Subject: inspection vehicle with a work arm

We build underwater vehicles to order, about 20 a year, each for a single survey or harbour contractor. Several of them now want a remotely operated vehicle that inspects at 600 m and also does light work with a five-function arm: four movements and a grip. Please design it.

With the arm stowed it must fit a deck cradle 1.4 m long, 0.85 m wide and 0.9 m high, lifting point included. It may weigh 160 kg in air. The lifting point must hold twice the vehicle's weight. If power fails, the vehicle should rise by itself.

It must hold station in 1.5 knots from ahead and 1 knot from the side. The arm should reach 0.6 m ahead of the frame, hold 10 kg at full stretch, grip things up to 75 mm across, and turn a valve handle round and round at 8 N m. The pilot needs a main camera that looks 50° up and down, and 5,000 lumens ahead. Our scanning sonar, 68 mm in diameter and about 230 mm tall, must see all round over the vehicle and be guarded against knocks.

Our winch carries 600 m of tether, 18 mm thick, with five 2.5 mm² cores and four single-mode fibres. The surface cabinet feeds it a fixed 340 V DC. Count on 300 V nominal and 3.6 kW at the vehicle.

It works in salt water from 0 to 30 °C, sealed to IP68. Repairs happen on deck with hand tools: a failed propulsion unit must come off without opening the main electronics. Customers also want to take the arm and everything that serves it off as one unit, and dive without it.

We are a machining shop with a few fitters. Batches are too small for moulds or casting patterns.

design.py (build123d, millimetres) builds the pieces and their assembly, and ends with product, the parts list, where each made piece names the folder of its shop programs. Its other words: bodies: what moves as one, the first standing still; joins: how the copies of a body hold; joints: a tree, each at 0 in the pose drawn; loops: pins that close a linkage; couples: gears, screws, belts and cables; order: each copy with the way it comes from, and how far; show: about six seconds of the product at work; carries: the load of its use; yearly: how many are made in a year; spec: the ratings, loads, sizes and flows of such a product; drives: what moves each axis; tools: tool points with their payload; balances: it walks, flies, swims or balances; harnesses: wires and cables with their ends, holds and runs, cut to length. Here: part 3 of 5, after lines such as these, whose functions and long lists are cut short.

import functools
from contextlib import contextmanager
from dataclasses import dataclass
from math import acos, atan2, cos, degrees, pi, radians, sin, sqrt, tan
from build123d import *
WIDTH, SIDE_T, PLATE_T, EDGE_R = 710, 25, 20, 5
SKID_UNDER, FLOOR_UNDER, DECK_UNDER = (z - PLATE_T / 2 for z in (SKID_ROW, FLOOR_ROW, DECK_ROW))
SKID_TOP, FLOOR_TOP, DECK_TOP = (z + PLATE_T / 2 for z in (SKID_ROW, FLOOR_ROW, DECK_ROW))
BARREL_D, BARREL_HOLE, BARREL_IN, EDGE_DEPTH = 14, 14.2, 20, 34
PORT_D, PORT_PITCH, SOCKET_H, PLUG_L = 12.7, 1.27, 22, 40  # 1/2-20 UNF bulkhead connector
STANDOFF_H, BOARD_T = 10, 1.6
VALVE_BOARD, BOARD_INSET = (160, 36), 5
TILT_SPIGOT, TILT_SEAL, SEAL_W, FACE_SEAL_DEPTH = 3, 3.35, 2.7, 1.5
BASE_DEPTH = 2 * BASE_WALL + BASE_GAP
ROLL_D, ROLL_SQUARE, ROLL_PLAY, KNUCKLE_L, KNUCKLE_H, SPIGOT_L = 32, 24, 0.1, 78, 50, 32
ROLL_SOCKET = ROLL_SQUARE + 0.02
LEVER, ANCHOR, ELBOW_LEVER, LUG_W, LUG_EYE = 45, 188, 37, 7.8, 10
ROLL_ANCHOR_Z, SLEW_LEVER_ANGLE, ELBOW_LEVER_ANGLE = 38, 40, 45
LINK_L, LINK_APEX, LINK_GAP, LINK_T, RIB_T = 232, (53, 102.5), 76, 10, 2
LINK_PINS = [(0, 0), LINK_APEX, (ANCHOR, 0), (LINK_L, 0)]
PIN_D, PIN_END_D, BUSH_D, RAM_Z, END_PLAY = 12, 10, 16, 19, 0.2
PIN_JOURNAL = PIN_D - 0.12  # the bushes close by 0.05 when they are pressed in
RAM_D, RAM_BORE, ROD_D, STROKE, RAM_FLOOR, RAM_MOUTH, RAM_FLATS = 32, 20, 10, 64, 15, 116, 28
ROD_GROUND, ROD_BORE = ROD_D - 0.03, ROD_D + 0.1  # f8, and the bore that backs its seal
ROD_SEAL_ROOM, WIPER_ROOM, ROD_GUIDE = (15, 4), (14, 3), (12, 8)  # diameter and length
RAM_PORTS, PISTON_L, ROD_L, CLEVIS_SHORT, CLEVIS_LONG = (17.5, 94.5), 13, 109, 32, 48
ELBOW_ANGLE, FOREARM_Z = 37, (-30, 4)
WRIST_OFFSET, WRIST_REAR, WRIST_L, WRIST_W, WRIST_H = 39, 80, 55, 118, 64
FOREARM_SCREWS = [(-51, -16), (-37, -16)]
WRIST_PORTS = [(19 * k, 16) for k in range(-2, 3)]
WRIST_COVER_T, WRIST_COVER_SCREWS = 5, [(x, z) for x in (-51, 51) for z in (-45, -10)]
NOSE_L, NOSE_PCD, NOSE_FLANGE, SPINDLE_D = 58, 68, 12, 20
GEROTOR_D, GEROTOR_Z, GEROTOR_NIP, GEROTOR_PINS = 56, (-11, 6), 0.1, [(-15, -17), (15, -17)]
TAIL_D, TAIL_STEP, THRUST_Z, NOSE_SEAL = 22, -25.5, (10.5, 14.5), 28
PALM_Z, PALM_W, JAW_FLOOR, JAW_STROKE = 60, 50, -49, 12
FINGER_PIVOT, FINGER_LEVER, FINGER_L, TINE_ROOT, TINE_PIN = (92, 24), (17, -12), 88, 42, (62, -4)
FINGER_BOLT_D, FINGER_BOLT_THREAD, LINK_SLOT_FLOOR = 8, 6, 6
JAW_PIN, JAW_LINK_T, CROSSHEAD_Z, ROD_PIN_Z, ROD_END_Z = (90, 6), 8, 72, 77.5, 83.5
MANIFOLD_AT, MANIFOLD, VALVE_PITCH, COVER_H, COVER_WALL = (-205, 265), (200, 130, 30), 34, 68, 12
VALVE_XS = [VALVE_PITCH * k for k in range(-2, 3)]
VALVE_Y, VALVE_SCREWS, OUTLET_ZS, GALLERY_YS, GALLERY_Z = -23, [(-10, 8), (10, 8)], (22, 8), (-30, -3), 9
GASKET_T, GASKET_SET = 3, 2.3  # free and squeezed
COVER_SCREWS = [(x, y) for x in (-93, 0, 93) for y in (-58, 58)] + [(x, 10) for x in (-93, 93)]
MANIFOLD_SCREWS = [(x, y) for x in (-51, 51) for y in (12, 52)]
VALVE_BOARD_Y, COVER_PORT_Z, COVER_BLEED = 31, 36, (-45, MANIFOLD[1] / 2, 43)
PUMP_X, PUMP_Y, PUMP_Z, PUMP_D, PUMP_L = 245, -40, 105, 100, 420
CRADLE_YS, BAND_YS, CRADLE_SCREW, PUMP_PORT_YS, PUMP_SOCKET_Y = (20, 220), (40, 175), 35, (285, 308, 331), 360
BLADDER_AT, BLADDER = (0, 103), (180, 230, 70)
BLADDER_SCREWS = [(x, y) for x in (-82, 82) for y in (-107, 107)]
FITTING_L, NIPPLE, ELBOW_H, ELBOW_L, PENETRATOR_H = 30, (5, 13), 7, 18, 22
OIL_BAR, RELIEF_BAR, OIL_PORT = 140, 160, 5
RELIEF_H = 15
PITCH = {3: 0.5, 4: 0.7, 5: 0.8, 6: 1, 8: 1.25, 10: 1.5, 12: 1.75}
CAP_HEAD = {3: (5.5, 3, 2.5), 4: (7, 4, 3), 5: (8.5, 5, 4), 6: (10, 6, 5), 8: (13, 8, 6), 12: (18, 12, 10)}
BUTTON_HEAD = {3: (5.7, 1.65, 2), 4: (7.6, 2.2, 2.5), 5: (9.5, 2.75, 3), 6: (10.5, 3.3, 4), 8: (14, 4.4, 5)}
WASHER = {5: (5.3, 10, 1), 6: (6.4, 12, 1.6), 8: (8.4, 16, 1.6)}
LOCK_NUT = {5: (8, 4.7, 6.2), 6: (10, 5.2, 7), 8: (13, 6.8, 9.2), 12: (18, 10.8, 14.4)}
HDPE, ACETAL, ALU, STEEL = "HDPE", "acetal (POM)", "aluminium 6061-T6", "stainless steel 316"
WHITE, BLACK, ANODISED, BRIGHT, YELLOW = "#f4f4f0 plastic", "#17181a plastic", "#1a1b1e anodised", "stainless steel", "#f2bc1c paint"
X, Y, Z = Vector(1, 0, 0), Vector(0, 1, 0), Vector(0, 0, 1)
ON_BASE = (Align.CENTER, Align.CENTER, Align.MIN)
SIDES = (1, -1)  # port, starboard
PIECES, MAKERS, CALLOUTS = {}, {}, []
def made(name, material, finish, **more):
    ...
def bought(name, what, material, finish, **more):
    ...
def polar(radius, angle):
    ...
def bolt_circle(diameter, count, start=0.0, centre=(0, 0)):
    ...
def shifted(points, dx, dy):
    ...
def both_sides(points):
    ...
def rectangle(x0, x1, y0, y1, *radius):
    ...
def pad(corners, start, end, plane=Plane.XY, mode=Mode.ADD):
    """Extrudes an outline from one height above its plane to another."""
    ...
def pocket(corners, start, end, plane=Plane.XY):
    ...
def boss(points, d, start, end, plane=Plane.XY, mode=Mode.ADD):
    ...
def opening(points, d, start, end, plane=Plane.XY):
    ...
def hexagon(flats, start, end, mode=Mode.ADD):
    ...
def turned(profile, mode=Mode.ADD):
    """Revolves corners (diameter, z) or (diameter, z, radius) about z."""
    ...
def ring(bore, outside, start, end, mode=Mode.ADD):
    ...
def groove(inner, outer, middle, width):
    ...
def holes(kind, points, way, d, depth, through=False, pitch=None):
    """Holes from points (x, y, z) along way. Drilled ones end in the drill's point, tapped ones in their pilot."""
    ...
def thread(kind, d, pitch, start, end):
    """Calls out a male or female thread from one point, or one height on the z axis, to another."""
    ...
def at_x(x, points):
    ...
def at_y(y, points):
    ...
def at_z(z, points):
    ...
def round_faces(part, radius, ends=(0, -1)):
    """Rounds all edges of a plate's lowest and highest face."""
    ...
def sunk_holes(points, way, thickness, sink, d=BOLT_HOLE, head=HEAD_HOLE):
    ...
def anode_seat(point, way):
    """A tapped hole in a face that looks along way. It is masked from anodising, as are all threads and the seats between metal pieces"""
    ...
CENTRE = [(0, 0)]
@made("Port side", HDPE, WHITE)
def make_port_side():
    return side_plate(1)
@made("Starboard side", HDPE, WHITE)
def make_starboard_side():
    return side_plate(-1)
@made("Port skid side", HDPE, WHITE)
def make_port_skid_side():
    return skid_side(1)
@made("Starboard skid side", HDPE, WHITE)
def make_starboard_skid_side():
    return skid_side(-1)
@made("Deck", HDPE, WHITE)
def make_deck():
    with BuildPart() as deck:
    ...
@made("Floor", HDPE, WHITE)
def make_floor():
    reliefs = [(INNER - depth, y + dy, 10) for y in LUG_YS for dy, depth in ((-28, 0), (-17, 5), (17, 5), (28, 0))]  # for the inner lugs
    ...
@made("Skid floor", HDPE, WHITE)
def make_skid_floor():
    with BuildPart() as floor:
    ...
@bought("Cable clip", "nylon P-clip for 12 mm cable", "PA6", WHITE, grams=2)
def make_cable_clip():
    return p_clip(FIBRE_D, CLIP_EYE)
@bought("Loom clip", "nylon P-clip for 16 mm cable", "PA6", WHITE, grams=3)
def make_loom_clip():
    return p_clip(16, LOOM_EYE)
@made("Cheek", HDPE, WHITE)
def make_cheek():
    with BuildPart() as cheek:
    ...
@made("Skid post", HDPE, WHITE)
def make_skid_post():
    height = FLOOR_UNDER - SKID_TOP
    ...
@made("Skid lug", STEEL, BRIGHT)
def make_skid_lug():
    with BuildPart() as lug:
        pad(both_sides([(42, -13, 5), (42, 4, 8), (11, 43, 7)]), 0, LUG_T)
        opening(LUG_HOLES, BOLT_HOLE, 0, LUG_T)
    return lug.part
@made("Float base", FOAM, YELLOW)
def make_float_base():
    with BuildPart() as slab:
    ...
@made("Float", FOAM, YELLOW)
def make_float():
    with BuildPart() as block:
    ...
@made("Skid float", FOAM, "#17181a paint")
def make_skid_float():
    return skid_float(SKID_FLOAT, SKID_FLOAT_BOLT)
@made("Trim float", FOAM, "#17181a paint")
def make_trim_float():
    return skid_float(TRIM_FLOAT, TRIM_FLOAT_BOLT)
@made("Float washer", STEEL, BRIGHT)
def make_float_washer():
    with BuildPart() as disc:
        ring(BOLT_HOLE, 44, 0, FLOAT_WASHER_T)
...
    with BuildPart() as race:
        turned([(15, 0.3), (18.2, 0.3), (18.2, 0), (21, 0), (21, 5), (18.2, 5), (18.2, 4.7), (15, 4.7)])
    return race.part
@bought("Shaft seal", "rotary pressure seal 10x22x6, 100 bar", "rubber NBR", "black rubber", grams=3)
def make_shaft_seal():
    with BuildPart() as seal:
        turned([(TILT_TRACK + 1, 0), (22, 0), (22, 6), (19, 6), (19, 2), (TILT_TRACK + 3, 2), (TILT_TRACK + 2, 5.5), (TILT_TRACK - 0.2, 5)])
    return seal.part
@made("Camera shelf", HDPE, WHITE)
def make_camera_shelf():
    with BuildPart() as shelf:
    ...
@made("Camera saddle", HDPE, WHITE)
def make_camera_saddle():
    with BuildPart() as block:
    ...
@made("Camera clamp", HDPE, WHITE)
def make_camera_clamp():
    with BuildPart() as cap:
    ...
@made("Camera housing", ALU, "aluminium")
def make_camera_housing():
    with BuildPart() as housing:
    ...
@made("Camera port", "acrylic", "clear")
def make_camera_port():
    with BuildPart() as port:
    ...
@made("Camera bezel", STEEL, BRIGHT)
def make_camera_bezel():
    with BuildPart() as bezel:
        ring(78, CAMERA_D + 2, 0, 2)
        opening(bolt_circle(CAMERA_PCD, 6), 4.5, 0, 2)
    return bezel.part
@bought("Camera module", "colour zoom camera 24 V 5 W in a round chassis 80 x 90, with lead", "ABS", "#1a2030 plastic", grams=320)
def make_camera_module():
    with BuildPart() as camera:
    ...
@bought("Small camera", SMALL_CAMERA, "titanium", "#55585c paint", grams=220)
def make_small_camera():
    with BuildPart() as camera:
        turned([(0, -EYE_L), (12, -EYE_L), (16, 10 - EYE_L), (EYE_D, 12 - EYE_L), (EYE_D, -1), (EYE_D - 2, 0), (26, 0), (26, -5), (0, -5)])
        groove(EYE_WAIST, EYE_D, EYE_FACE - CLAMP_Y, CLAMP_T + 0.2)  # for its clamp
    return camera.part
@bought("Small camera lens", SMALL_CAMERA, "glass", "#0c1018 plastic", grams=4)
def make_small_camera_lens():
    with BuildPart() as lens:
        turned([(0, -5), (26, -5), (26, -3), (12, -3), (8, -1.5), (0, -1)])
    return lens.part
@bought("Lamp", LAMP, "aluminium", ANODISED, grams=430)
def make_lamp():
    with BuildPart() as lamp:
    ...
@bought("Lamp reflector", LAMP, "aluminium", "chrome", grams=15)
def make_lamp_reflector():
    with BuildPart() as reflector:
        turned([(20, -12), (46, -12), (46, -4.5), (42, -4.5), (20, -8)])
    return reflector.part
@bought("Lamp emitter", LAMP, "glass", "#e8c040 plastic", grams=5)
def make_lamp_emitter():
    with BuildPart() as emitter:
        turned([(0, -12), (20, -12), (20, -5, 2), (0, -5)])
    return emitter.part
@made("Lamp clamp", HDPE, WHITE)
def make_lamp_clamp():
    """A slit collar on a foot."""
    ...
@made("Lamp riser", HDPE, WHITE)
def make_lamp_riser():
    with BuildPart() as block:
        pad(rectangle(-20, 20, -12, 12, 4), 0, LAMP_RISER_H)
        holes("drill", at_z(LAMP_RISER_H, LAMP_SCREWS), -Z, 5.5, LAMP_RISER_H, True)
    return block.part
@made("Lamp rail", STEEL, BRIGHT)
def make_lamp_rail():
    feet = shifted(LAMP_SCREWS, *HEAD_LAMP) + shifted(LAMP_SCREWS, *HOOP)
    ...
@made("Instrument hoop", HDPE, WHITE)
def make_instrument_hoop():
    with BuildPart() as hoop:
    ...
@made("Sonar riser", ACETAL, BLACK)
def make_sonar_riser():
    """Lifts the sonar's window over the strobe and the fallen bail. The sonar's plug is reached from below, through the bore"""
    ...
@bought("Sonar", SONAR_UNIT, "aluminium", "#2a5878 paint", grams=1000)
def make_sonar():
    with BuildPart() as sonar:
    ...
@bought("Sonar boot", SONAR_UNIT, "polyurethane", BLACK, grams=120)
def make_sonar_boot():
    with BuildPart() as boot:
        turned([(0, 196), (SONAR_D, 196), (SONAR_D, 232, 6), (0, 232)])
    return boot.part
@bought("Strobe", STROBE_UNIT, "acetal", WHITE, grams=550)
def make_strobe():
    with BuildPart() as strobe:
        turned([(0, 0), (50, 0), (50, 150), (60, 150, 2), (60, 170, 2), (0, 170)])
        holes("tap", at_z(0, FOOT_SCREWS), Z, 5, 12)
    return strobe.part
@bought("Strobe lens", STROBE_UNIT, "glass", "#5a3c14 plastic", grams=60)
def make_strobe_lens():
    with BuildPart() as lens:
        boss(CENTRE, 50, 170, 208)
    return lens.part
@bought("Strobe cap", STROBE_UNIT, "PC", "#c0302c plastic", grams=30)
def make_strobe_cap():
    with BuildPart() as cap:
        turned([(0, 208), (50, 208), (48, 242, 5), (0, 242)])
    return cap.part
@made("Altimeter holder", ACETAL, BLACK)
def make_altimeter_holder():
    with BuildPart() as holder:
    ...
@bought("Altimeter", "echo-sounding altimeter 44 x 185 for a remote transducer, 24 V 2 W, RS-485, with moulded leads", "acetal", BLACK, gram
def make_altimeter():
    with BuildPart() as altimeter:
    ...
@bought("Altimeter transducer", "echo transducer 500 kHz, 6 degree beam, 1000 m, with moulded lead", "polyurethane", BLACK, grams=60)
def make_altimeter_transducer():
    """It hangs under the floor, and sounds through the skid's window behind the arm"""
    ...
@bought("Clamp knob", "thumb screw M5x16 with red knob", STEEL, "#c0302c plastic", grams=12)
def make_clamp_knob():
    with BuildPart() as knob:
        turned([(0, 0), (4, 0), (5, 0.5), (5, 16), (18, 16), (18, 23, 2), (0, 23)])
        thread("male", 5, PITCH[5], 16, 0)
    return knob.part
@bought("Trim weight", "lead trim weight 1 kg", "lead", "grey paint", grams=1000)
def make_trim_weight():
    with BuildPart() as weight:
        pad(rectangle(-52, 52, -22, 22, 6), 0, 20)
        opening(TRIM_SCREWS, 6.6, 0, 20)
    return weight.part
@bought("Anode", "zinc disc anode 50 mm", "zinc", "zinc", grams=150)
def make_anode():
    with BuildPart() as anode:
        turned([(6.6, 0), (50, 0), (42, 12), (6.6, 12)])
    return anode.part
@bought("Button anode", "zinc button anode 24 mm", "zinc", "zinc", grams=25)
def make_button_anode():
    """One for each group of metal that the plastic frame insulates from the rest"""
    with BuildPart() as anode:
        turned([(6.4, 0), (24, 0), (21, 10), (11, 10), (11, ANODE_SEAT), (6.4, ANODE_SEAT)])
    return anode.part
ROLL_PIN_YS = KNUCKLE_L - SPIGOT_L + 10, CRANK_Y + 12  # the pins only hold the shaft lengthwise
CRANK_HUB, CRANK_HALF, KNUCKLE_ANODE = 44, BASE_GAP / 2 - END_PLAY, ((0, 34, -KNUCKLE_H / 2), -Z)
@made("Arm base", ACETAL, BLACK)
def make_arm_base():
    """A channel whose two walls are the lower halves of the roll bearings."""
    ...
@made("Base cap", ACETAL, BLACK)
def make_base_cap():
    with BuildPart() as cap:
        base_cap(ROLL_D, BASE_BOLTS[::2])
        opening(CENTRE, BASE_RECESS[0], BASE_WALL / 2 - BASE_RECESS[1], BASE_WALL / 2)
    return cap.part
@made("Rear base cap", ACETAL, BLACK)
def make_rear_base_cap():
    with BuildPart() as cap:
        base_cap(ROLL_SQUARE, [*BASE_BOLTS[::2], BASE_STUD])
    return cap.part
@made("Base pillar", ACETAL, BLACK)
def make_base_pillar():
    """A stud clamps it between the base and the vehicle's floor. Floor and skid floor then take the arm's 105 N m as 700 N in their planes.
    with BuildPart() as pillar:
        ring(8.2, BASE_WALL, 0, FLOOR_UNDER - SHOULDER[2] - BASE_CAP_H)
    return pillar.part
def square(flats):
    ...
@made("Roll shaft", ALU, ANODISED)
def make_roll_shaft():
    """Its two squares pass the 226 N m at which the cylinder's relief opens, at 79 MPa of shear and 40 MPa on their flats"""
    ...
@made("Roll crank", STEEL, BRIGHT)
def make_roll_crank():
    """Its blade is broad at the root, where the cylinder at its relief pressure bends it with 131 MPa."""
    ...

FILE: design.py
@bought("Eye bush", "fibre-reinforced plain bush 8x10x7 for sea water, 150 MPa", "PEEK", BLACK, grams=0.3)
def make_eye_bush():
    with BuildPart() as bush:
        ring(8.02, LUG_EYE + 0.04, -3.5, 3.5)
    return bush.part


@made("Knuckle", ALU, ANODISED)
def make_knuckle():
    """Carries the slew pin on the end of the roll shaft, with the slew cylinder's lever."""
    half, (x, y) = KNUCKLE_H / 2, polar(LEVER, SLEW_LEVER_ANGLE)
    with BuildPart() as knuckle:
        pad(both_sides([(17, -17, 16), (17, 36, 12), (22, 46, 6), (22, KNUCKLE_L, 2)]), -half, half)
        pad([(10, 0), (17, 0), (17, y - 15, 7), (x + 9, y - 8, 8), (x + 9, y + 9, 8), (22, y + 13, 7), (22, y + 28), (10, y + 28)], RAM_Z - LUG_W / 2, RAM_Z + LUG_W / 2)
        holes("ream", [(0, 0, half)], -Z, BUSH_D, KNUCKLE_H, True)
        holes("ream", [(x, y, RAM_Z + LUG_W / 2)], -Z, LUG_EYE, LUG_W, True)
        holes("bore", [(0, KNUCKLE_L, 0)], -Y, ROLL_SQUARE, SPIGOT_L + 5)  # with room for the broach's chips
        pocket(square(ROLL_SOCKET), -KNUCKLE_L, SPIGOT_L - KNUCKLE_L, Plane.XZ)
        holes("ream", [(22, ROLL_PIN_YS[0], 0)], -X, 6, 44, True)
        anode_seat(*KNUCKLE_ANODE)
    return knuckle.part


def link_shape(margin):
    """The link's triangle, grown round its corner pins."""
    with BuildSketch() as shape:
        Polygon((0, 0), (LINK_L, 0), LINK_APEX, align=None)
        offset(amount=margin)
    return shape.sketch


@made("Link plate", ALU, ANODISED)
def make_link_plate():
    with BuildPart() as plate:
        extrude(link_shape(27), LINK_T)
        round_faces(plate, 3)
        holes("ream", at_z(LINK_T, LINK_PINS), -Z, PIN_END_D, LINK_T, True)
    return plate.part


@made("Link rib", STEEL, BRIGHT)
def make_link_rib():
    """The bright frame that ties the four pins together on the outside of each plate."""
    with BuildPart() as rib:
        extrude(link_shape(14), RIB_T)
        extrude(link_shape(9), RIB_T, mode=Mode.SUBTRACT)
        pad(rectangle(LINK_APEX[0] - 2.5, LINK_APEX[0] + 2.5, -11, LINK_APEX[1]), 0, RIB_T)
        pad([(ANCHOR - 3, 0), (ANCHOR + 3, 0), (ANCHOR + 17, 28), (ANCHOR + 12, 31)], 0, RIB_T)
        boss(LINK_PINS, 25, 0, RIB_T)
        opening(LINK_PINS, 6.6, 0, RIB_T)
    return rib.part


@made("Arm pin", STEEL, BRIGHT)
def make_arm_pin():
    """Its bar is cold-drawn to ASTM A276 condition B, with a yield of 690 MPa; a cylinder at its relief pressure bends it with 460."""
    end = BASE_DEPTH / 2
    half = [(PIN_JOURNAL, LINK_GAP / 2), (PIN_END_D - 0.03, LINK_GAP / 2), (PIN_END_D - 0.03, end - 0.5), (PIN_END_D - 0.8, end), (0, end)]
    with BuildPart() as pin:
        turned([*[(d, -z) for d, z in reversed(half)], *half])
        for side in SIDES:
            holes("tap", [(0, 0, side * end)], -Z * side, 6, 16)
    return pin.part


@made("Slew bush", ACETAL, WHITE)
def make_slew_bush():
    return flanged_bush(PIN_D, BUSH_D, 20, 40, (LINK_GAP - KNUCKLE_H) / 2 - END_PLAY)


@made("Upper elbow bush", ACETAL, WHITE)
def make_upper_elbow_bush():
    return flanged_bush(PIN_D, BUSH_D, 16, 32, LINK_GAP / 2 - FOREARM_Z[1] - END_PLAY)


@made("Lower elbow bush", ACETAL, WHITE)
def make_lower_elbow_bush():
    return flanged_bush(PIN_D, BUSH_D, 16, 40, LINK_GAP / 2 + FOREARM_Z[0] - END_PLAY)


def spacer(length):
    with BuildPart() as tube:
        ring(PIN_D + 0.2, 18, 0, length)
    return tube.part


@made("Short spacer", ACETAL, WHITE)
def make_short_spacer():
    return spacer(LINK_GAP / 2 - RAM_Z - RAM_FLATS / 2 - END_PLAY)


@made("Long spacer", ACETAL, BLACK)
def make_long_spacer():
    return spacer(LINK_GAP / 2 + RAM_Z - RAM_FLATS / 2 - END_PLAY)


# ---------------------------------------------------------------- arm: cylinders, with z from the anchor pin toward the rod
GLAND_NOSE = RAM_FLOOR + STROKE + PISTON_L
GLAND_THREAD, GLAND_SEAL, ROD_SEAL, ROD_WIPER, PISTON_SEAL = 107, 101, 111, 118, 8.5


def rod_seats(seal, wiper, guide, way):
    """Grooves for a rod's seal and wiper, with grease between them, and the seat of its guide bush in an end face"""
    for middle, (d, width) in ((seal, ROD_SEAL_ROOM), (wiper, WIPER_ROOM)):
        groove(ROD_D, d, middle, width)
    d, depth = ROD_GUIDE
    turned([(0, guide), (d + 0.5, guide), (d, guide + 0.5 * way), (d, guide + depth * way), (0, guide + depth * way)], Mode.SUBTRACT)


@bought("Rod seal", "polyurethane U-cup rod seal 10x15x3.6, 350 bar over a gap of 0.2", "TPU", "#2a58a8 plastic", grams=0.4)
def make_rod_seal():
    """Its lips face the oil, toward -z."""
    d, half = ROD_SEAL_ROOM[0], ROD_SEAL_ROOM[1] / 2
    with BuildPart() as seal:
        turned([(ROD_D + 0.2, half), (d - 0.2, half), (d + 0.4, 0.4 - half), (d - 1.4, 0.4 - half), ((d + ROD_D) / 2, 0), (ROD_D + 1.4, 0.4 - half), (ROD_D - 0.4, 0.4 - half)])
    return seal.part


@bought("Rod wiper", "polyurethane snap-in rod wiper 10x14x2.8", "TPU", "#2a58a8 plastic", grams=0.2)
def make_rod_wiper():
    """Its lip faces the sea, toward +z."""
    d, half = WIPER_ROOM[0], WIPER_ROOM[1] / 2
    with BuildPart() as wiper:
        turned([(ROD_D + 0.6, -half), (d, -half), (d + 0.3, half - 0.2), (d - 1.6, half - 0.2), (ROD_D + 1.8, 0), (ROD_D + 0.8, half - 0.2), (ROD_D - 0.4, half - 0.2)])
    return wiper.part


@bought("Rod guide", "fibre-reinforced plain bush 10x12x8 for oil and sea water", "PEEK", BLACK, grams=0.4)
def make_rod_guide():
    with BuildPart() as bush:
        ring(ROD_D + 0.01, ROD_GUIDE[0] + 0.04, 0, ROD_GUIDE[1])
    return bush.part


@made("Cylinder barrel", ALU, ANODISED)
def make_cylinder_barrel():
    with BuildPart() as barrel:
        turned([(0, -13), (RAM_D - 6, -13), (RAM_D, -10), (RAM_D, RAM_MOUTH), (24, RAM_MOUTH), (24, GLAND_THREAD - 2), (RAM_BORE + 1.2, GLAND_THREAD - 2),
                (RAM_BORE, GLAND_THREAD - 3.5), (RAM_BORE, RAM_FLOOR), (0, RAM_FLOOR)])
        thread("female", 24, 1, RAM_MOUTH, GLAND_THREAD)
        for side in SIDES:
            pocket(rectangle(-16, 16, side * RAM_FLATS / 2, side * 20), -13, 11)
        pocket(rectangle(RAM_FLATS / 2 + 1, 20, -16, 16), -13, RAM_MOUTH)  # seat of the fittings
        holes("ream", [(0, RAM_FLATS / 2, 0)], -Y, PIN_D, RAM_FLATS, True)
        holes("tap", [(RAM_FLATS / 2 + 1, 0, z) for z in RAM_PORTS], -X, OIL_PORT, 6, True)
    return barrel.part


@made("Cylinder gland", ALU, ANODISED)
def make_cylinder_gland():
    with BuildPart() as gland:
        turned([(ROD_BORE, GLAND_NOSE), (15, GLAND_NOSE), (15, GLAND_NOSE + 5), *spigot(RAM_BORE, GLAND_NOSE + 5, GLAND_THREAD), (22.6, GLAND_THREAD), (24, GLAND_THREAD + 0.7),
                (24, RAM_MOUTH), (30, RAM_MOUTH), (30, RAM_MOUTH + 4), (28, RAM_MOUTH + 5), (ROD_BORE, RAM_MOUTH + 5)])
        groove(22.5, 24, RAM_MOUTH - 1, 2)
        thread("male", 24, 1, GLAND_THREAD, RAM_MOUTH - 2)
        seal_groove(RAM_BORE, GLAND_SEAL)
        rod_seats(ROD_SEAL, ROD_WIPER, GLAND_NOSE, 1)
        holes("drill", at_z(RAM_MOUTH + 5, both_sides([(11, 0)])), -Z, 3, 3)  # for a pin spanner
    return gland.part


GLIDE_W, GLIDE_DEPTH = 2.2, 4.9  # groove to ISO 7425-1; the depth is on the diameter


def glide_groove(bore, middle):
    groove(bore - GLIDE_DEPTH, bore, middle, GLIDE_W)


def glide_seal(bore):
    with BuildPart() as seal:
        turned([(bore - GLIDE_DEPTH - 0.3, -0.9, 0.85), (bore + 0.3, -1, 0.2), (bore + 0.3, 1, 0.2), (bore - GLIDE_DEPTH - 0.3, 0.9, 0.85)])
    return seal.part


@bought("Piston seal", "PTFE glide seal on a rubber energiser for a 20 bore, sliding and rotary, 300 bar", "rubber NBR", "black rubber", grams=0.5)
def make_piston_seal():
    return glide_seal(RAM_BORE)

@bought("Spindle seal", "PTFE glide seal on a rubber energiser for a 22 bore, rotary, 300 bar", "rubber NBR", "black rubber", grams=0.5)
def make_spindle_seal():
    return glide_seal(TAIL_D)


@made("Piston", "phosphor bronze", "bronze")
def make_piston():
    """Its nose keeps the port open at the end of the stroke."""
    with BuildPart() as piston:
        turned([(0, 0), (13, 0), (13, 4), *spigot(RAM_BORE, 4, PISTON_L), (0, PISTON_L)])
        glide_groove(RAM_BORE, PISTON_SEAL)
        holes("tap", [(0, 0, 0)], Z, 8, PISTON_L, True)
    return piston.part


def rod_stud(shoulder, way):
    """The M8 end of a rod, with its relief."""
    tip = shoulder + 12 * way
    turned([(0, shoulder), (6.3, shoulder), (6.3, shoulder + 2.5 * way), (8, shoulder + 2.5 * way), (8, tip - way), (6.4, tip), (0, tip)])
    thread("male", 8, PITCH[8], tip, shoulder + 2.5 * way)


def ground_rod(end):
    """z = 0 is the nose of its piston."""
    turned([(0, PISTON_L), (ROD_GROUND, PISTON_L), (ROD_GROUND, end - 1), (ROD_D - 0.8, end), (0, end)])
    rod_stud(PISTON_L, -1)


@made("Piston rod", STEEL, BRIGHT)
def make_piston_rod():
    with BuildPart() as rod:
        ground_rod(ROD_L)
        rod_stud(ROD_L, 1)
    return rod.part


def clevis(length):
    """DIN 71752 fork for M8, with its pin on the y axis."""
    with BuildPart() as fork:
        pad([(-8, 12 - length), (8, 12 - length), (8, 10, 6), (-8, 10, 6)], -8, 8, Plane.XZ)
        boss(CENTRE, 14, -length, 12 - length)
        pocket(rectangle(-8, 8, -4, 4), 16 - length, 10)
        opening(CENTRE, 8, -8, 8, Plane.XZ)
        holes("tap", [(0, 0, -length)], Z, 8, 16, True)
    return fork.part


@bought("Clevis", "clevis DIN 71752 G8x16", STEEL, BRIGHT, grams=37)
def make_clevis():
    return clevis(CLEVIS_SHORT)


@bought("Long clevis", "clevis DIN 71752 G8x32", STEEL, BRIGHT, grams=54)
def make_long_clevis():
    return clevis(CLEVIS_LONG)


@bought("Clevis pin", "grooved clevis pin 8x16", STEEL, BRIGHT, grams=9)
def make_clevis_pin():
    with BuildPart() as pin:
        turned([(0, -10.5), (7, -10.5), (7.95, -10), (7.95, 8), (12, 8), (12, 10), (0, 10)])
        groove(6, 8, -8.475, 0.75)
    return pin.part


@bought("Pin clip", "DIN6799 6", "stainless spring steel 301", BRIGHT)
def make_pin_clip():
    with BuildPart() as clip:
        ring(6, 12, 0, 0.7)
        pocket(rectangle(0, 7, -2.6, 2.6), 0, 0.7)
    return clip.part


def port_adaptor(stem, pitch, length, flats, nipple, bore):
    start, end = NIPPLE
    with BuildPart() as adaptor:
        boss(CENTRE, stem, -length, 0)
        hexagon(flats, 0, start)
        boss(CENTRE, nipple, start, end)
        opening(CENTRE, bore, -length, end)
        thread("male", stem, pitch, 0, -length)
        thread("male", nipple, 1, start, end)
    return adaptor.part


def swivel_end(flats, nipple, bore):
    """Its nut turns on the ferrule, and draws the cone at z = 0 into the adaptor without twisting the hose."""
    length = FITTING_L - NIPPLE[1]
    with BuildPart() as fitting:
        hexagon(flats, -6, 4)
        boss(CENTRE, flats - 3, 0, length)
        opening(CENTRE, nipple, -6, 0)
        opening(CENTRE, bore, 0, length)
        thread("female", nipple, 1, -6, 0)
    return fitting.part


@bought("Hose adaptor", "male stud coupling M5 to 24 degree cone M10x1, 250 bar, with bonded seal", STEEL, BRIGHT, grams=9)
def make_hose_adaptor():
    return port_adaptor(OIL_PORT, PITCH[OIL_PORT], 5, 12, 10, 2)


@bought("Hose fitting", "swaged hose end DN2 with swivel nut M10x1, 250 bar", STEEL, BRIGHT, grams=12)
def make_hose_fitting():
    return swivel_end(12, 10, 2)


@bought("Supply adaptor", "male stud coupling M10x1 to 24 degree cone M12x1, 250 bar, with bonded seal", STEEL, BRIGHT, grams=15)
def make_supply_adaptor():
    return port_adaptor(10, 1, 7, 14, 12, 5)


@bought("Supply fitting", "swaged hose end DN4 with swivel nut M12x1, 250 bar", STEEL, BRIGHT, grams=16)
def make_supply_fitting():
    return swivel_end(14, 12, 4)


WORK_LINE, SUPPLY_LINE = (make_hose_adaptor, make_hose_fitting), (make_supply_adaptor, make_supply_fitting)


@bought("Banjo fitting", "swaged banjo hose end M5, 250 bar, with bonded seals", STEEL, BRIGHT, grams=14)
def make_banjo_fitting():
    """Its hose leaves along x."""
    with BuildPart() as fitting:
        boss(CENTRE, OIL_PORT, -5, 0)
        boss(CENTRE, 11, 0, ELBOW_H + 5)
        hexagon(9, ELBOW_H + 5, ELBOW_H + 8)
        boss([(0, ELBOW_H)], 9, 0, ELBOW_L, Plane.YZ)
        opening(CENTRE, 2.4, -5, ELBOW_H + 2)
        opening([(0, ELBOW_H)], 2, 0, ELBOW_L, Plane.YZ)
        thread("male", OIL_PORT, PITCH[OIL_PORT], 0, -5)
    return fitting.part


# ---------------------------------------------------------------- arm: forearm, wrist and jaw
@made("Forearm", ALU, ANODISED)
def make_forearm():
    (low, high), (x, y) = FOREARM_Z, polar(ELBOW_LEVER, ELBOW_LEVER_ANGLE)
    with BuildPart() as forearm:
        pad([(-12, -14, 11), (30, -20, 40), (WRIST_REAR, -20), (WRIST_REAR, 11), (-12, 11, 11)], low, high)
        pad([(0, 5), (0, 11), (x - 13, 11, 7), (x - 8, y + 9, 8), (x + 8, y + 9, 8), (x + 16, 11, 7), (x + 30, 11), (x + 30, 5)], -RAM_Z - LUG_W / 2, -RAM_Z + LUG_W / 2)
        holes("ream", [(0, 0, high)], -Z, BUSH_D, high - low, True)
        holes("ream", [(x, y, LUG_W / 2 - RAM_Z)], -Z, LUG_EYE, LUG_W, True)
        holes("tap", at_x(WRIST_REAR, shifted(FOREARM_SCREWS, WRIST_OFFSET, 0)), -X, 6, 15)
    return forearm.part


WRIST_GALLERIES = [(WRIST_PORTS[0][0], JAW_FLOOR + 3), (WRIST_PORTS[-1][0], TAIL_STEP + 2.5)]  # to the two sides of the jaw's piston
MOTOR_PORTS, PLUG_SINK, WRIST_ANODE = WRIST_PORTS[1:4], 3.5, ((25, -WRIST_H / 2, -35), -Y)  # the middle port is the drain


@made("Wrist block", ALU, ANODISED)
def make_wrist_block():
    """z is the wrist's axis, with 0 at the front face; y is up. The bore is stepped and led in, so that no seal crosses an edge or a port."""
    floor, seat = GEROTOR_Z[0], WRIST_H / 2 - PLUG_SINK
    with BuildPart() as block:
        pad(rectangle(-WRIST_W / 2, WRIST_W / 2, -WRIST_H / 2, WRIST_H / 2, 2), -WRIST_L, 0)
        for d, start, end in ((GEROTOR_D, 0, floor), (TAIL_D, floor, TAIL_STEP), (RAM_BORE, TAIL_STEP, JAW_FLOOR - 0.5)):
            holes("bore", [(0, 0, start)], -Z, d, start - end)
            holes("lead", [(0, 0, start)], -Z, d, 1)
        holes("ream", at_z(floor, GEROTOR_PINS), -Z, 5, 6)
        holes("tap", at_z(0, bolt_circle(NOSE_PCD, 4, 45)), -Z, 5, 15)
        sunk_holes(at_z(0, FOREARM_SCREWS), -Z, WRIST_L, 7, 6.6, 11)
        holes("tap", at_z(-WRIST_L, WRIST_PORTS), Z, OIL_PORT, 6.5)
        holes("drill", at_z(floor, MOTOR_PORTS), -Z, 4, WRIST_L + floor - 8, True)
        for x, z in WRIST_GALLERIES:
            holes("drill", [(x, WRIST_PORTS[0][1], -WRIST_L)], Z, 4, WRIST_L + z + 3)
            holes("flat", [(x, WRIST_H / 2, z)], -Y, 10, PLUG_SINK)
            holes("tap", [(x, seat, z)], -Y, 5, 6.5)
            holes("drill", [(x, seat, z)], -Y, 3, seat)
            for side in SIDES:  # one feeds that end of the jaw's cylinder, and the other bleeds it
                holes("tap", [(side * WRIST_W / 2, 0, z)], -X * side, 5, 6.5)
                holes("drill", [(side * WRIST_W / 2, 0, z)], -X * side, 4.2, WRIST_W / 2 - RAM_BORE / 2 + 0.3)
        holes("tap", at_y(WRIST_H / 2, WRIST_COVER_SCREWS), -Y, 5, 13)
        anode_seat(*WRIST_ANODE)
    return block.part


@made("Wrist cover", ALU, ANODISED)
def make_wrist_cover():
    """It lies over the plugs of the block's galleries; z = 0 is its outer face."""
    with BuildPart() as cover:
        pad(rectangle(-WRIST_W / 2, WRIST_W / 2, -WRIST_L, 0, 2), 0, WRIST_COVER_T)
        holes("drill", at_z(0, WRIST_COVER_SCREWS), Z, 5.5, WRIST_COVER_T, True)
        holes("sink", at_z(0, WRIST_COVER_SCREWS), Z, 11.2, 0)
    return cover.part


@made("Wrist nose", ALU, ANODISED)
def make_wrist_nose():
    """The motor's cartridge centres it, and its screws clamp the cartridge on the ports."""
    top, race, seat = GEROTOR_Z[1], THRUST_Z[1], NOSE_L - 25
    with BuildPart() as nose:
        turned([(GEROTOR_D + 1.2, GEROTOR_NIP), (80, GEROTOR_NIP), (80, NOSE_FLANGE), (54, NOSE_FLANGE), (36, 44), (36, NOSE_L), (24, NOSE_L), (24, seat),
                (SPINDLE_D + 0.1, seat), (SPINDLE_D + 0.1, race), (35.4, race), (35.4, top), (GEROTOR_D, top), (GEROTOR_D, 1.1)])
        groove(SPINDLE_D, SPINDLE_D + 3.2, NOSE_SEAL, SEAL_W)
        pad(square(62), 0, NOSE_L, mode=Mode.INTERSECT)
        holes("drill", at_z(GEROTOR_NIP, bolt_circle(NOSE_PCD, 4, 45)), Z, 5.5, NOSE_FLANGE, True)
    return nose.part


THRUST_BEARING = "needle thrust bearing AXK 2035 with two washers AS 2035, 13 kN"


@bought("Thrust cage", THRUST_BEARING, "steel", "steel", grams=10)
def make_thrust_cage():
    """It runs in the motor's drain oil, and takes the jaw piston's 4.4 kN with 0.3 N m of drag"""
    with BuildPart() as cage:
        ring(SPINDLE_D, 35, THRUST_Z[0], THRUST_Z[1] - 1.05)
    return cage.part


@bought("Thrust race", THRUST_BEARING, "steel", "steel", grams=5)
def make_thrust_race():
    with BuildPart() as race:
        ring(SPINDLE_D + 0.1, 35, THRUST_Z[1] - 1, THRUST_Z[1])
    return race.part


@made("Wrist bush", ACETAL, WHITE)
def make_wrist_bush():
    return flanged_bush(SPINDLE_D, 24, 23.8, 31, 1.9)


SPINDLE_STOP = JAW_FLOOR + PISTON_L + JAW_STROKE
SPINDLE_REAR = SPINDLE_STOP + 3
TAIL_SEAL, JAW_ROD_SEAL, JAW_ROD_WIPER = SPINDLE_REAR + 4, SPINDLE_REAR + 11, PALM_Z - 5
SPINDLE_JOURNAL, ROTOR_SEAT, COLLAR_Z = SPINDLE_D - 0.12, TAIL_D + 0.04, GEROTOR_Z[1] + 0.5


@made("Wrist spindle", STEEL, BRIGHT)
def make_wrist_spindle():
    """It runs in the nose's bush and on its tail, which shuts the jaw's cylinder in oil."""
    floor, race = GEROTOR_Z[0], THRUST_Z[0]
    with BuildPart() as spindle:
        turned([(ROD_BORE, SPINDLE_STOP), (14, SPINDLE_STOP), (14, SPINDLE_REAR), *spigot(TAIL_D, SPINDLE_REAR, floor), (ROTOR_SEAT, floor + 1), (ROTOR_SEAT, COLLAR_Z),
                (34, COLLAR_Z), (34, race), (SPINDLE_JOURNAL, race), (SPINDLE_JOURNAL, PALM_Z - 1), (SPINDLE_D - 0.8, PALM_Z), (16, PALM_Z),
                (16, CROSSHEAD_Z - 1), (14.6, CROSSHEAD_Z), (ROD_BORE, CROSSHEAD_Z)])
        glide_groove(TAIL_D, TAIL_SEAL)
        rod_seats(JAW_ROD_SEAL, JAW_ROD_WIPER, CROSSHEAD_Z, -1)
        groove(14.6, 16, PALM_Z + 1, 2)
        thread("male", 16, 1, CROSSHEAD_Z, PALM_Z + 2)
    return spindle.part


WRIST_MOTOR = "hollow-shaft gerotor hydraulic motor cartridge, 8 cm3, 140 bar, 13 N m, with port seals and case drain"
GEROTOR_SEALS = (-4, 3.2)


@bought("Wrist motor ring", WRIST_MOTOR, "steel", "steel", grams=170)
def make_wrist_motor_ring():
    """Two dowels take its reaction, and let it in only with its ports over the block's."""
    floor = GEROTOR_Z[0]
    with BuildPart() as stator:
        ring(37, GEROTOR_D - 0.04, *GEROTOR_Z)
        opening(MOTOR_PORTS, 4, floor, floor + 4)
        opening(GEROTOR_PINS, 5.05, floor, floor + 6.5)
        for z in GEROTOR_SEALS:
            seal_groove(GEROTOR_D, z)
    return stator.part


@bought("Wrist motor rotor", WRIST_MOTOR, "steel", "steel", grams=80)
def make_wrist_motor_rotor():
    with BuildPart() as rotor:
        ring(TAIL_D, 36.9, GEROTOR_Z[0] + 0.1, GEROTOR_Z[1] - 0.1)
    return rotor.part


JAW_ROD_L = ROD_END_Z - JAW_FLOOR


@made("Jaw rod", STEEL, BRIGHT)
def make_jaw_rod():
    with BuildPart() as rod:
        ground_rod(JAW_ROD_L)
        holes("ream", [(0, ROD_D / 2, ROD_PIN_Z - JAW_FLOOR)], -Y, 5, ROD_D, True)
    return rod.part


FORK_HALF, LINK_SLOT = 17, JAW_LINK_T / 2 + 0.1


@made("Jaw crosshead", STEEL, BRIGHT)
def make_jaw_crosshead():
    """It slides in the palm's fork and holds both links in one plane, so that their side forces cancel. With the jaw shut it rests on the spindle."""
    z, y = JAW_PIN
    with BuildPart() as crosshead:
        pad(both_sides([(y + 5.5, CROSSHEAD_Z, 1), (y + 5.5, z + 5.5, 5)]), -FORK_HALF, FORK_HALF, Plane.YZ)
        pocket(rectangle(-LINK_SLOT, LINK_SLOT, -15, 15), z - 6, z + 6)
        holes("ream", at_x(FORK_HALF, both_sides([(y, z)])), -X, 5, 2 * FORK_HALF, True)
        holes("ream", [(0, 0, CROSSHEAD_Z)], Z, ROD_D, z - 6 - CROSSHEAD_Z)
        holes("ream", [(0, y + 5.5, ROD_PIN_Z)], -Y, 5, 2 * y + 11, True)
    return crosshead.part


PALM_HALF, PALM_T = FORK_HALF + END_PLAY, 12
PALM_SCREWS, PALM_DOWELS = both_sides([(19, PALM_T / 2)]), both_sides([(9, PALM_T / 2)])


@made("Palm", ALU, ANODISED)
def make_palm():
    """With its two cheeks it forms the fingers' fork; z = 0 bears on the spindle's shoulder.

    The wrist turns it both ways, so it is screwed home with primer and medium-strength anaerobic thread locker on the whole of its bare thread,
    and its set screw is tightened before that cures
    """
    with BuildPart() as palm:
        pad(rectangle(-PALM_HALF, PALM_HALF, -26, 26), 0, PALM_T)
        holes("tap", [(0, 0, PALM_T)], -Z, 16, PALM_T, True, 1)
        holes("tap", [(0, 26, PALM_T / 2)], -Y, 4, 19, True)
        for side in SIDES:
            holes("tap", at_x(side * PALM_HALF, PALM_SCREWS), -X * side, 5, 10)
            holes("ream", at_x(side * PALM_HALF, PALM_DOWELS), -X * side, 4, 6)
    return palm.part


@made("Palm cheek", ALU, ANODISED)
def make_palm_cheek():
    """z = 0 lies on the palm. Two screws hold it there, and two dowels pass the jaw's force at 100 MPa of shear."""
    z, y, thickness = FINGER_PIVOT[0] - PALM_Z, FINGER_PIVOT[1], PALM_W / 2 - PALM_HALF
    with BuildPart() as cheek:
        pad(both_sides([(26, 0, 3), (y + 9, 14, 10), (y + 9, z + 9, 8), (y - 9, z + 9, 8), (9, 14, 7)]), 0, thickness)
        holes("ream", at_z(0, both_sides([(y, z)])), Z, FINGER_BOLT_D, thickness, True)
        holes("drill", at_z(0, PALM_SCREWS), Z, 5.5, thickness, True)
        holes("ream", at_z(0, PALM_DOWELS), Z, 4, 4.3)
    return cheek.part


@made("Finger", ALU, ANODISED)
def make_finger():
    """Two tines that mesh with those of the same piece turned over. The pivot is the z axis."""
    with BuildPart() as finger:
        pad([(-8, 8, 7), (36, 12, 40), (68, 2, 30), (FINGER_L + 3, -25, 1.5), (FINGER_L - 3, -28, 1.5), (68, -14, 20), (46, -7, 20), (28, -7, 6.5),
             (23, -18.5, 5), (11, -18.5, 6), (-8, -5, 7)], -17, 8)
        pocket(rectangle(-20, 34, -LINK_SLOT, LINK_SLOT, 3.2), LINK_SLOT_FLOOR, 30, Plane.XZ)
        pocket(rectangle(TINE_ROOT, 100, -30, 20), -10.2, 1)
        holes("ream", [(0, 0, 8)], -Z, FINGER_BOLT_D, 25, True)
        holes("ream", [(*FINGER_LEVER, 8)], -Z, 5, 25, True)
        holes("ream", [(*TINE_PIN, 8)], -Z, 4, 25, True)
    return finger.part


@made("Finger spacer", ACETAL, WHITE)
def make_finger_spacer():
    with BuildPart() as tube:
        ring(FINGER_BOLT_D + 0.1, 15, 0, 9)
    return tube.part


JAW_LINK = Vector(0, FINGER_PIVOT[1] + FINGER_LEVER[1] - JAW_PIN[1], FINGER_PIVOT[0] + FINGER_LEVER[0] - JAW_PIN[0])


@made("Jaw link", "phosphor bronze", "bronze")
def make_jaw_link():
    with BuildPart() as link:
        with BuildSketch(), Locations((JAW_LINK.length / 2, 0)):
            SlotCenterToCenter(JAW_LINK.length, 11)
        extrude(amount=JAW_LINK_T)
        holes("ream", at_z(JAW_LINK_T, [(0, 0), (JAW_LINK.length, 0)]), -Z, 5.05, JAW_LINK_T, True)
    return link.part


@bought("Finger bolt", "shoulder screw ISO 7379 8x50 M6", STEEL, BRIGHT, grams=27)
def make_finger_bolt():
    d, shoulder, tip = FINGER_BOLT_THREAD, FINGER_BOLT_D - 0.04, -PALM_W - 11
    with BuildPart() as bolt:
        turned([(0, tip), (d, tip), (d, -PALM_W), (shoulder, -PALM_W), (shoulder, 0), (13, 0), (13, 5.5, 0.5), (0, 5.5)])
        hexagon(4, 2.2, 5.5, Mode.SUBTRACT)
        thread("male", d, PITCH[d], -PALM_W, tip)
    return bolt.part


def sealing_plug(d, pitch, length):
    with BuildPart() as plug:
        turned([(0, -length), (d, -length), (d, 0), (d + 4, 0), (d + 4, 3, 0.5), (0, 3)])
        hexagon(d / 2 + 0.5, 0.5, 3, Mode.SUBTRACT)
        thread("male", d, pitch, 0, -length)
    return plug.part


@bought("Gallery plug", "sealing plug M5 with bonded seal", STEEL, BRIGHT, grams=2)
def make_gallery_plug():
    return sealing_plug(5, PITCH[5], 5)


@bought("Manifold plug", "sealing plug DIN 908 M10x1 with bonded seal", STEEL, BRIGHT, grams=7)
def make_manifold_plug():
    return sealing_plug(10, 1, 7)


# ---------------------------------------------------------------- hydraulic supply
PACK_OUTLINE = rectangle(-MANIFOLD[0] / 2, MANIFOLD[0] / 2, -MANIFOLD[1] / 2, MANIFOLD[1] / 2, 5)
PACK_ROOM = rectangle(COVER_WALL - MANIFOLD[0] / 2, MANIFOLD[0] / 2 - COVER_WALL, COVER_WALL - MANIFOLD[1] / 2, MANIFOLD[1] / 2 - COVER_WALL, 8.5)
OUTLETS = [(x + side * VALVE_PITCH / 4, z) for x in VALVE_XS for side, z in zip((-1, 1), OUTLET_ZS)]  # staggered, 22 apart, for the spanner
DRAIN, PACK_ANODE = (MANIFOLD[0] / 2, -47, 22), ((0, MANIFOLD[1] / 2, MANIFOLD[2] / 2), Y)
VALVE_SIZE, WORK_PORT_Y, BOARD_SPACER_H = (30, 52, 38), -43, 5


@made("Manifold", ALU, ANODISED)
def make_manifold():
    """Pressure and tank galleries run under five valves, each with two outlets on the front face."""
    length, depth, height = MANIFOLD
    with BuildPart() as block:
        pad(PACK_OUTLINE, 0, height)
        holes("tap", [(x, GALLERY_YS[0], height) for x in VALVE_XS], -Z, OIL_PORT, 7)  # for the jets
        holes("drill", [(VALVE_PITCH / 2, GALLERY_YS[1], height)], -Z, 3, height - GALLERY_Z)  # opens the cover's room to the tank line
        holes("drill", [(x, y, height) for x in VALVE_XS for y in GALLERY_YS], -Z, 4, height - GALLERY_Z)
        for side in SIDES:
            mouths = [(side * length / 2, y, GALLERY_Z) for y in GALLERY_YS]
            holes("tap", mouths, -X * side, 10, 9, pitch=1)
            holes("drill", mouths, -X * side, 8.8 if side > 0 else 8.6, length / 2 + 0.5)
        holes("tap", at_y(-depth / 2, OUTLETS), Y, OIL_PORT, 6.5)
        holes("drill", at_y(-depth / 2, OUTLETS), Y, 4, depth / 2 + WORK_PORT_Y + 3)
        for x, z in OUTLETS:
            holes("drill", [(x, WORK_PORT_Y, height)], -Z, 3, height - z)
        holes("tap", [DRAIN], -X, OIL_PORT, 6.5)  # the wrist motor drains into the cover's room
        holes("drill", [DRAIN], -X, 4, 16.5)
        holes("drill", [(DRAIN[0] - 14.5, DRAIN[1], height)], -Z, 3, height - DRAIN[2])
        anode_seat(*PACK_ANODE)
        holes("tap", [p for x in VALVE_XS for p in at_z(height, shifted(VALVE_SCREWS, x, VALVE_Y))], -Z, 4, 9)
        holes("tap", at_z(height, COVER_SCREWS), -Z, 5, 12)
        holes("tap", at_z(height, shifted(board_holes(VALVE_BOARD), 0, VALVE_BOARD_Y)), -Z, 3, 7)
        holes("tap", at_z(0, MANIFOLD_SCREWS), Z, 6, 12)
    return block.part


@made("Valve cover", ACETAL, BLACK)
def make_valve_cover():
    """Filled with oil from the tank line and bled at its plug, so that it bears no pressure."""
    with BuildPart() as cover:
        pad(PACK_OUTLINE, 0, COVER_H)
        round_faces(cover, 2, [-1])
        pocket(PACK_ROOM, 0, COVER_H - 10)
        holes("drill", at_z(0, COVER_SCREWS), Z, 5.5, COVER_H, True)
        holes("tap", [(MANIFOLD[0] / 2, VALVE_BOARD_Y, COVER_PORT_Z)], -X, PORT_D, COVER_WALL, True, PORT_PITCH)
        holes("tap", [COVER_BLEED], -Y, PORT_D, COVER_WALL, True, PORT_PITCH)
    return cover.part


@made("Valve gasket", "rubber NBR", "black rubber")
def make_valve_gasket():
    """It keeps four fifths of its squeeze when the cover shrinks by 0.13 in cold water."""
    with BuildPart() as gasket:
        pad(PACK_OUTLINE, 0, GASKET_T)
        pocket(PACK_ROOM, 0, GASKET_T)
        opening(COVER_SCREWS, 5.5, 0, GASKET_T)
    return gasket.part


@bought("Solenoid valve", "miniature 4/3 solenoid valve 24 V 8 W, 210 bar, with pilot-operated checks and port seals", "steel", "steel", grams=290)
def make_solenoid_valve():
    with BuildPart() as valve:
        Box(*VALVE_SIZE, align=ON_BASE)
        fillet(valve.edges().filter_by(Axis.Z), 3)
        opening(VALVE_SCREWS, 4.5, 0, VALVE_SIZE[2])
    return valve.part


@bought("Port relief", f"sandwich relief valve, A and B to T at {RELIEF_BAR} bar, 5 l/min, with anti-cavitation checks and port seals", "aluminium", "aluminium", grams=75)
def make_port_relief():
    """It lies between the load-holding checks and the hoses, so that a pushed arm gives way at 5.0 kN on a piston and 3.8 kN on a rod"""
    with BuildPart() as relief:
        Box(*VALVE_SIZE[:2], RELIEF_H, align=ON_BASE)
        fillet(relief.edges().filter_by(Axis.Z), 3)
        boss(both_sides([(7.5, RELIEF_H / 2)]), 11, -VALVE_SIZE[1] / 2 - 6, 0, Plane.XZ)  # the two adjusters
        opening(VALVE_SCREWS, 4.5, 0, RELIEF_H)
        opening(shifted([*[(0, y) for y in GALLERY_YS], *both_sides([(VALVE_PITCH / 4, WORK_PORT_Y)])], 0, -VALVE_Y), 3, 0, RELIEF_H)  # P, T, A and B
    return relief.part


def jet(bore):
    with BuildPart() as plug:
        ring(bore, OIL_PORT, -5, 0)
        hexagon(2.5, -2.5, 0, Mode.SUBTRACT)
        thread("male", OIL_PORT, PITCH[OIL_PORT], 0, -5)
    return plug.part


@bought("Cylinder jet", "screw-in restrictor M5, 0.25 mm", STEEL, BRIGHT, grams=0.6)
def make_cylinder_jet():
    """Passes 0.28 l/min, for 20 degrees a second"""
    return jet(0.25)


@bought("Hand jet", "screw-in restrictor M5, 0.15 mm", STEEL, BRIGHT, grams=0.6)
def make_hand_jet():
    """Passes 0.1 l/min, for 2 s at the jaw"""
    return jet(0.15)


@bought("Wrist jet", "screw-in restrictor M5, 0.3 mm", STEEL, BRIGHT, grams=0.6)
def make_wrist_jet():
    """At 9 N m the motor takes 110 bar. The other 30 pass 0.22 l/min, which is 20 rpm and the motor's leakage"""
    return jet(0.3)


@bought("Board spacer", "nylon spacer 3.2x6x5", "PA6", WHITE, grams=0.1)
def make_board_spacer():
    with BuildPart() as tube:
        ring(3.2, 6, 0, BOARD_SPACER_H)
    return tube.part


PUMP_FILLER = (0, -26, 0)


@bought("Pump unit", "subsea hydraulic power unit 300 V (200 to 450) 600 W, 140 bar, 2 l/min, RS-485, with earthed case, relief valve and filter", "aluminium", ANODISED, grams=7500)
def make_pump_unit():
    """z runs aft; the ports lie on a flat of the pump's head, toward -x."""
    with BuildPart() as pump:
        turned([(0, 0), (PUMP_D, 0, 8), (PUMP_D, PUMP_L, 4), (0, PUMP_L)])
        pad(rectangle(-PUMP_D / 2 - 2, 0, -22, 22, 3), PUMP_L - 112, PUMP_L - 5)
        groove(PUMP_D - 3, PUMP_D, PUMP_L - 118, 3)
        holes("tap", [(-PUMP_D / 2 - 2, 0, y - PUMP_Y) for y in PUMP_PORT_YS], X, 10, 9, pitch=1)
        holes("tap", [(-PUMP_D / 2 - 2, 0, PUMP_SOCKET_Y - PUMP_Y)], X, PORT_D, 14, pitch=PORT_PITCH)
        holes("tap", [PUMP_FILLER], Z, PORT_D, 14, pitch=PORT_PITCH)
    return pump.part


@made("Pump cradle", HDPE, WHITE)
def make_pump_cradle():
    foot = SKID_TOP - PUMP_Z
    with BuildPart() as cradle:
        pad(rectangle(-52, 52, foot, -22, 2), -PLATE_T / 2, PLATE_T / 2)
        opening(CENTRE, PUMP_D, -PLATE_T / 2, PLATE_T / 2)
        holes("tap", at_y(foot, both_sides([(CRADLE_SCREW, 0)])), Y, 6, 17)
    return cradle.part


@bought("Band clamp", "worm-drive hose clip, 12 mm band", STEEL, BRIGHT, grams=45, flexible=True)
def make_band_clamp():
    radius, under = PUMP_D / 2, SKID_UNDER - PUMP_Z
    with BuildPart() as band:
        with BuildSketch():
            for grow, mode in ((0.7, Mode.ADD), (0, Mode.SUBTRACT)):
                Circle(radius + grow, mode=mode)
                Rectangle(2 * (radius + grow), grow - under, align=(Align.CENTER, Align.MAX), mode=mode)
        extrude(amount=6, both=True)
        boss([(radius + 5, 0)], 9.6, -12, 12, Plane.YZ)  # worm housing
        boss([(radius + 5, 0)], 5, -15, -12, Plane.YZ)
        with BuildSketch(Plane.YZ.offset(-15)), Locations((radius + 5, 0)):
            RegularPolygon(3.5, 6, major_radius=False)  # the worm's head
        extrude(amount=-5)
    return band.part


BLADDER_HEM, BLADDER_PORT = 3, (30, 42)


@bought("Oil bladder", "oil compensator bladder 1.5 l, filled", "polyurethane", "#f06428 plastic", grams=1500)
def make_oil_bladder():
    length, width, height = BLADDER
    with BuildPart() as bladder:
        pad(rectangle(-6, length / 2 - 12, 10 - width / 2, width / 2 - 10, 38), 0, height)
        round_faces(bladder, 34, [-1])
        mirror(about=Plane.YZ)  # a welded seam draws it into two lobes
        pad(rectangle(-length / 2, length / 2, -width / 2, width / 2, 4), 0, BLADDER_HEM)
        boss([BLADDER_PORT], 20, -width / 2, -width / 4, Plane.XZ)
        holes("tap", at_y(width / 2, [BLADDER_PORT]), -Y, 10, 9, pitch=1)
        opening(BLADDER_SCREWS, 6.6, 0, BLADDER_HEM)
    return bladder.part


# ---------------------------------------------------------------- standard parts
# Screws, nuts and washers are of A4 stainless steel. Every screw in a tapped metal hole is set with thread locker.
def make_screw(standard, d, length):
    shank = [(0, -length), (d - PITCH[d], -length), (d, PITCH[d] / 2 - length)]
    with BuildPart() as screw:
        if standard == "ISO4762":
            head, top, key = CAP_HEAD[d]
            turned([*shank, (d, 0), (head, 0), (head, 0.9 * top), (head - 0.2 * top, top), (0, top)])
        elif standard == "ISO7380":
            head, top, key = BUTTON_HEAD[d]
            turned([*shank, (d, 0), (head, 0), (head, 0.2 * top), (0.72 * head, 0.8 * top, top), (0.45 * head, top), (0, top)])
        elif standard == "ISO10642":
            top, key = 0, BUTTON_HEAD[d][2]
            turned([*shank, (d, -0.62 * d), (2.24 * d, 0), (0, 0)])
        else:
            top, key = 0, d / 2
            turned([*shank, (d, 0), (0, 0)])
        hexagon(key, top - 0.4 * d, top, Mode.SUBTRACT)
    return screw.part


def make_lock_nut(d):
    flats, body, height = LOCK_NUT[d]
    with BuildPart() as nut:
        hexagon(flats, 0, body)
        turned([(0, body), (0.94 * flats, body), (0.8 * flats, height), (0, height)])
        opening(CENTRE, d, 0, height)
    return nut.part


def make_washer(d):
    bore, outside, thickness = WASHER[d]
    with BuildPart() as disc:
        ring(bore, outside, 0, thickness)
    return disc.part


def make_o_ring(bore, cord):
    with BuildPart() as seal:
        Torus((bore + cord) / 2, cord / 2)
    return seal.part


def make_dowel(d, length):
    with BuildPart() as dowel:
        boss(CENTRE, d, 0, length)
        chamfer(dowel.edges().filter_by(GeomType.CIRCLE), d / 10)
    return dowel.part


def make_stud(d, length):
    with BuildPart() as rod:
        boss(CENTRE, d, -length, 0)
        chamfer(rod.edges().sort_by(Axis.Z)[0], 0.6)
    return rod.part


@bought("Barrel nut", "barrel nut M8, 14 x 20", STEEL, BRIGHT, grams=18)
def make_barrel_nut():
    with BuildPart() as nut:
        Cylinder(BARREL_D / 2, PLATE_T)
        pocket(rectangle(-7, 7, -0.8, 0.8), PLATE_T / 2 - 1.5, PLATE_T / 2)
        holes("tap", [(BARREL_D / 2, 0, 0)], -X, 8, BARREL_D, True)
    return nut.part


@bought("Standoff", "STANDOFF M3x10", STEEL, BRIGHT)
def make_standoff():
    with BuildPart() as standoff:
        ring(3, 4.2, 0, STANDOFF_H)
    return standoff.part


@bought("Wide washer", "washer ISO 7093 M6", STEEL, BRIGHT, grams=3)
def make_wide_washer():
    with BuildPart() as disc:
        ring(6.4, 18, 0, 1.6)
    return disc.part


SPRING_WASHER_H, SPRING_WASHER_FREE = 1, 1.5


@bought("Spring washer", f"conical washer 18x6.2x0.8, {SPRING_WASHER_FREE} high when free, 790 N as fitted", "stainless spring steel 301", BRIGHT, grams=1.4)
def make_spring_washer():
    """It follows the 0.13 by which pad and deck shrink in cold water, and presses them with 3.6 MPa only"""
    dish = SPRING_WASHER_H - 0.8
    with BuildPart() as disc:
        turned([(6.2, dish), (16, 0), (18, 0), (18, 0.8), (10, SPRING_WASHER_H), (6.2, SPRING_WASHER_H)])
    return disc.part


@bought("Potted insert", "bonded insert M6, 14 x 20", STEEL, BRIGHT, grams=18)
def make_potted_insert():
    with BuildPart() as insert:
        boss(CENTRE, 13.8, -20, 0)
        holes("tap", [(0, 0, 0)], -Z, 6, 20, True)
    return insert.part

def standard(name, what, maker, *sizes, material=STEEL, finish=BRIGHT):
    if name not in PIECES:
        bought(name, what, material, finish)(functools.partial(maker, *sizes))
    return name


SCREW_KINDS = {"Cap screw": "ISO4762", "Button screw": "ISO7380", "Countersunk screw": "ISO10642", "Set screw": "ISO4026"}


def screw(d, length, kind="Cap screw"):
    return standard(f"{kind} M{d}x{length}", f"{SCREW_KINDS[kind]} M{d}x{length}", make_screw, SCREW_KINDS[kind], d, length)


def lock_nut(d):
    return standard(f"Lock nut M{d}", f"ISO7040 M{d}", make_lock_nut, d)


def washer(d):
    return standard(f"Washer M{d}", f"ISO7089 M{d}", make_washer, d)


def o_ring(bore, cord=2):
    return standard(f"O ring {bore}x{cord}", f"ORING {bore}x{cord}", make_o_ring, bore, cord, material="rubber NBR", finish="black rubber")


def stud(d, length):
    return standard(f"Stud M{d}x{length}", f"ROD M{d}x{length}", make_stud, d, length)


def dowel(d, length):
    return standard(f"Dowel {d}x{length}", f"ISO2338 {d}x{length}", make_dowel, d, length)


# ---------------------------------------------------------------- assembly
PLACES, BODIES, STEPS = {}, {"frame": []}, [[]]
JOINS, JOINTS, LOOPS, COUPLES, DRIVES = [], [], [], [], []
PORTS = {}  # where leads and hoses end: copy, point and the way out
PLUGS, HOSE_ENDS = [], []  # these come on their cables and hoses, and are screwed on when those are laid
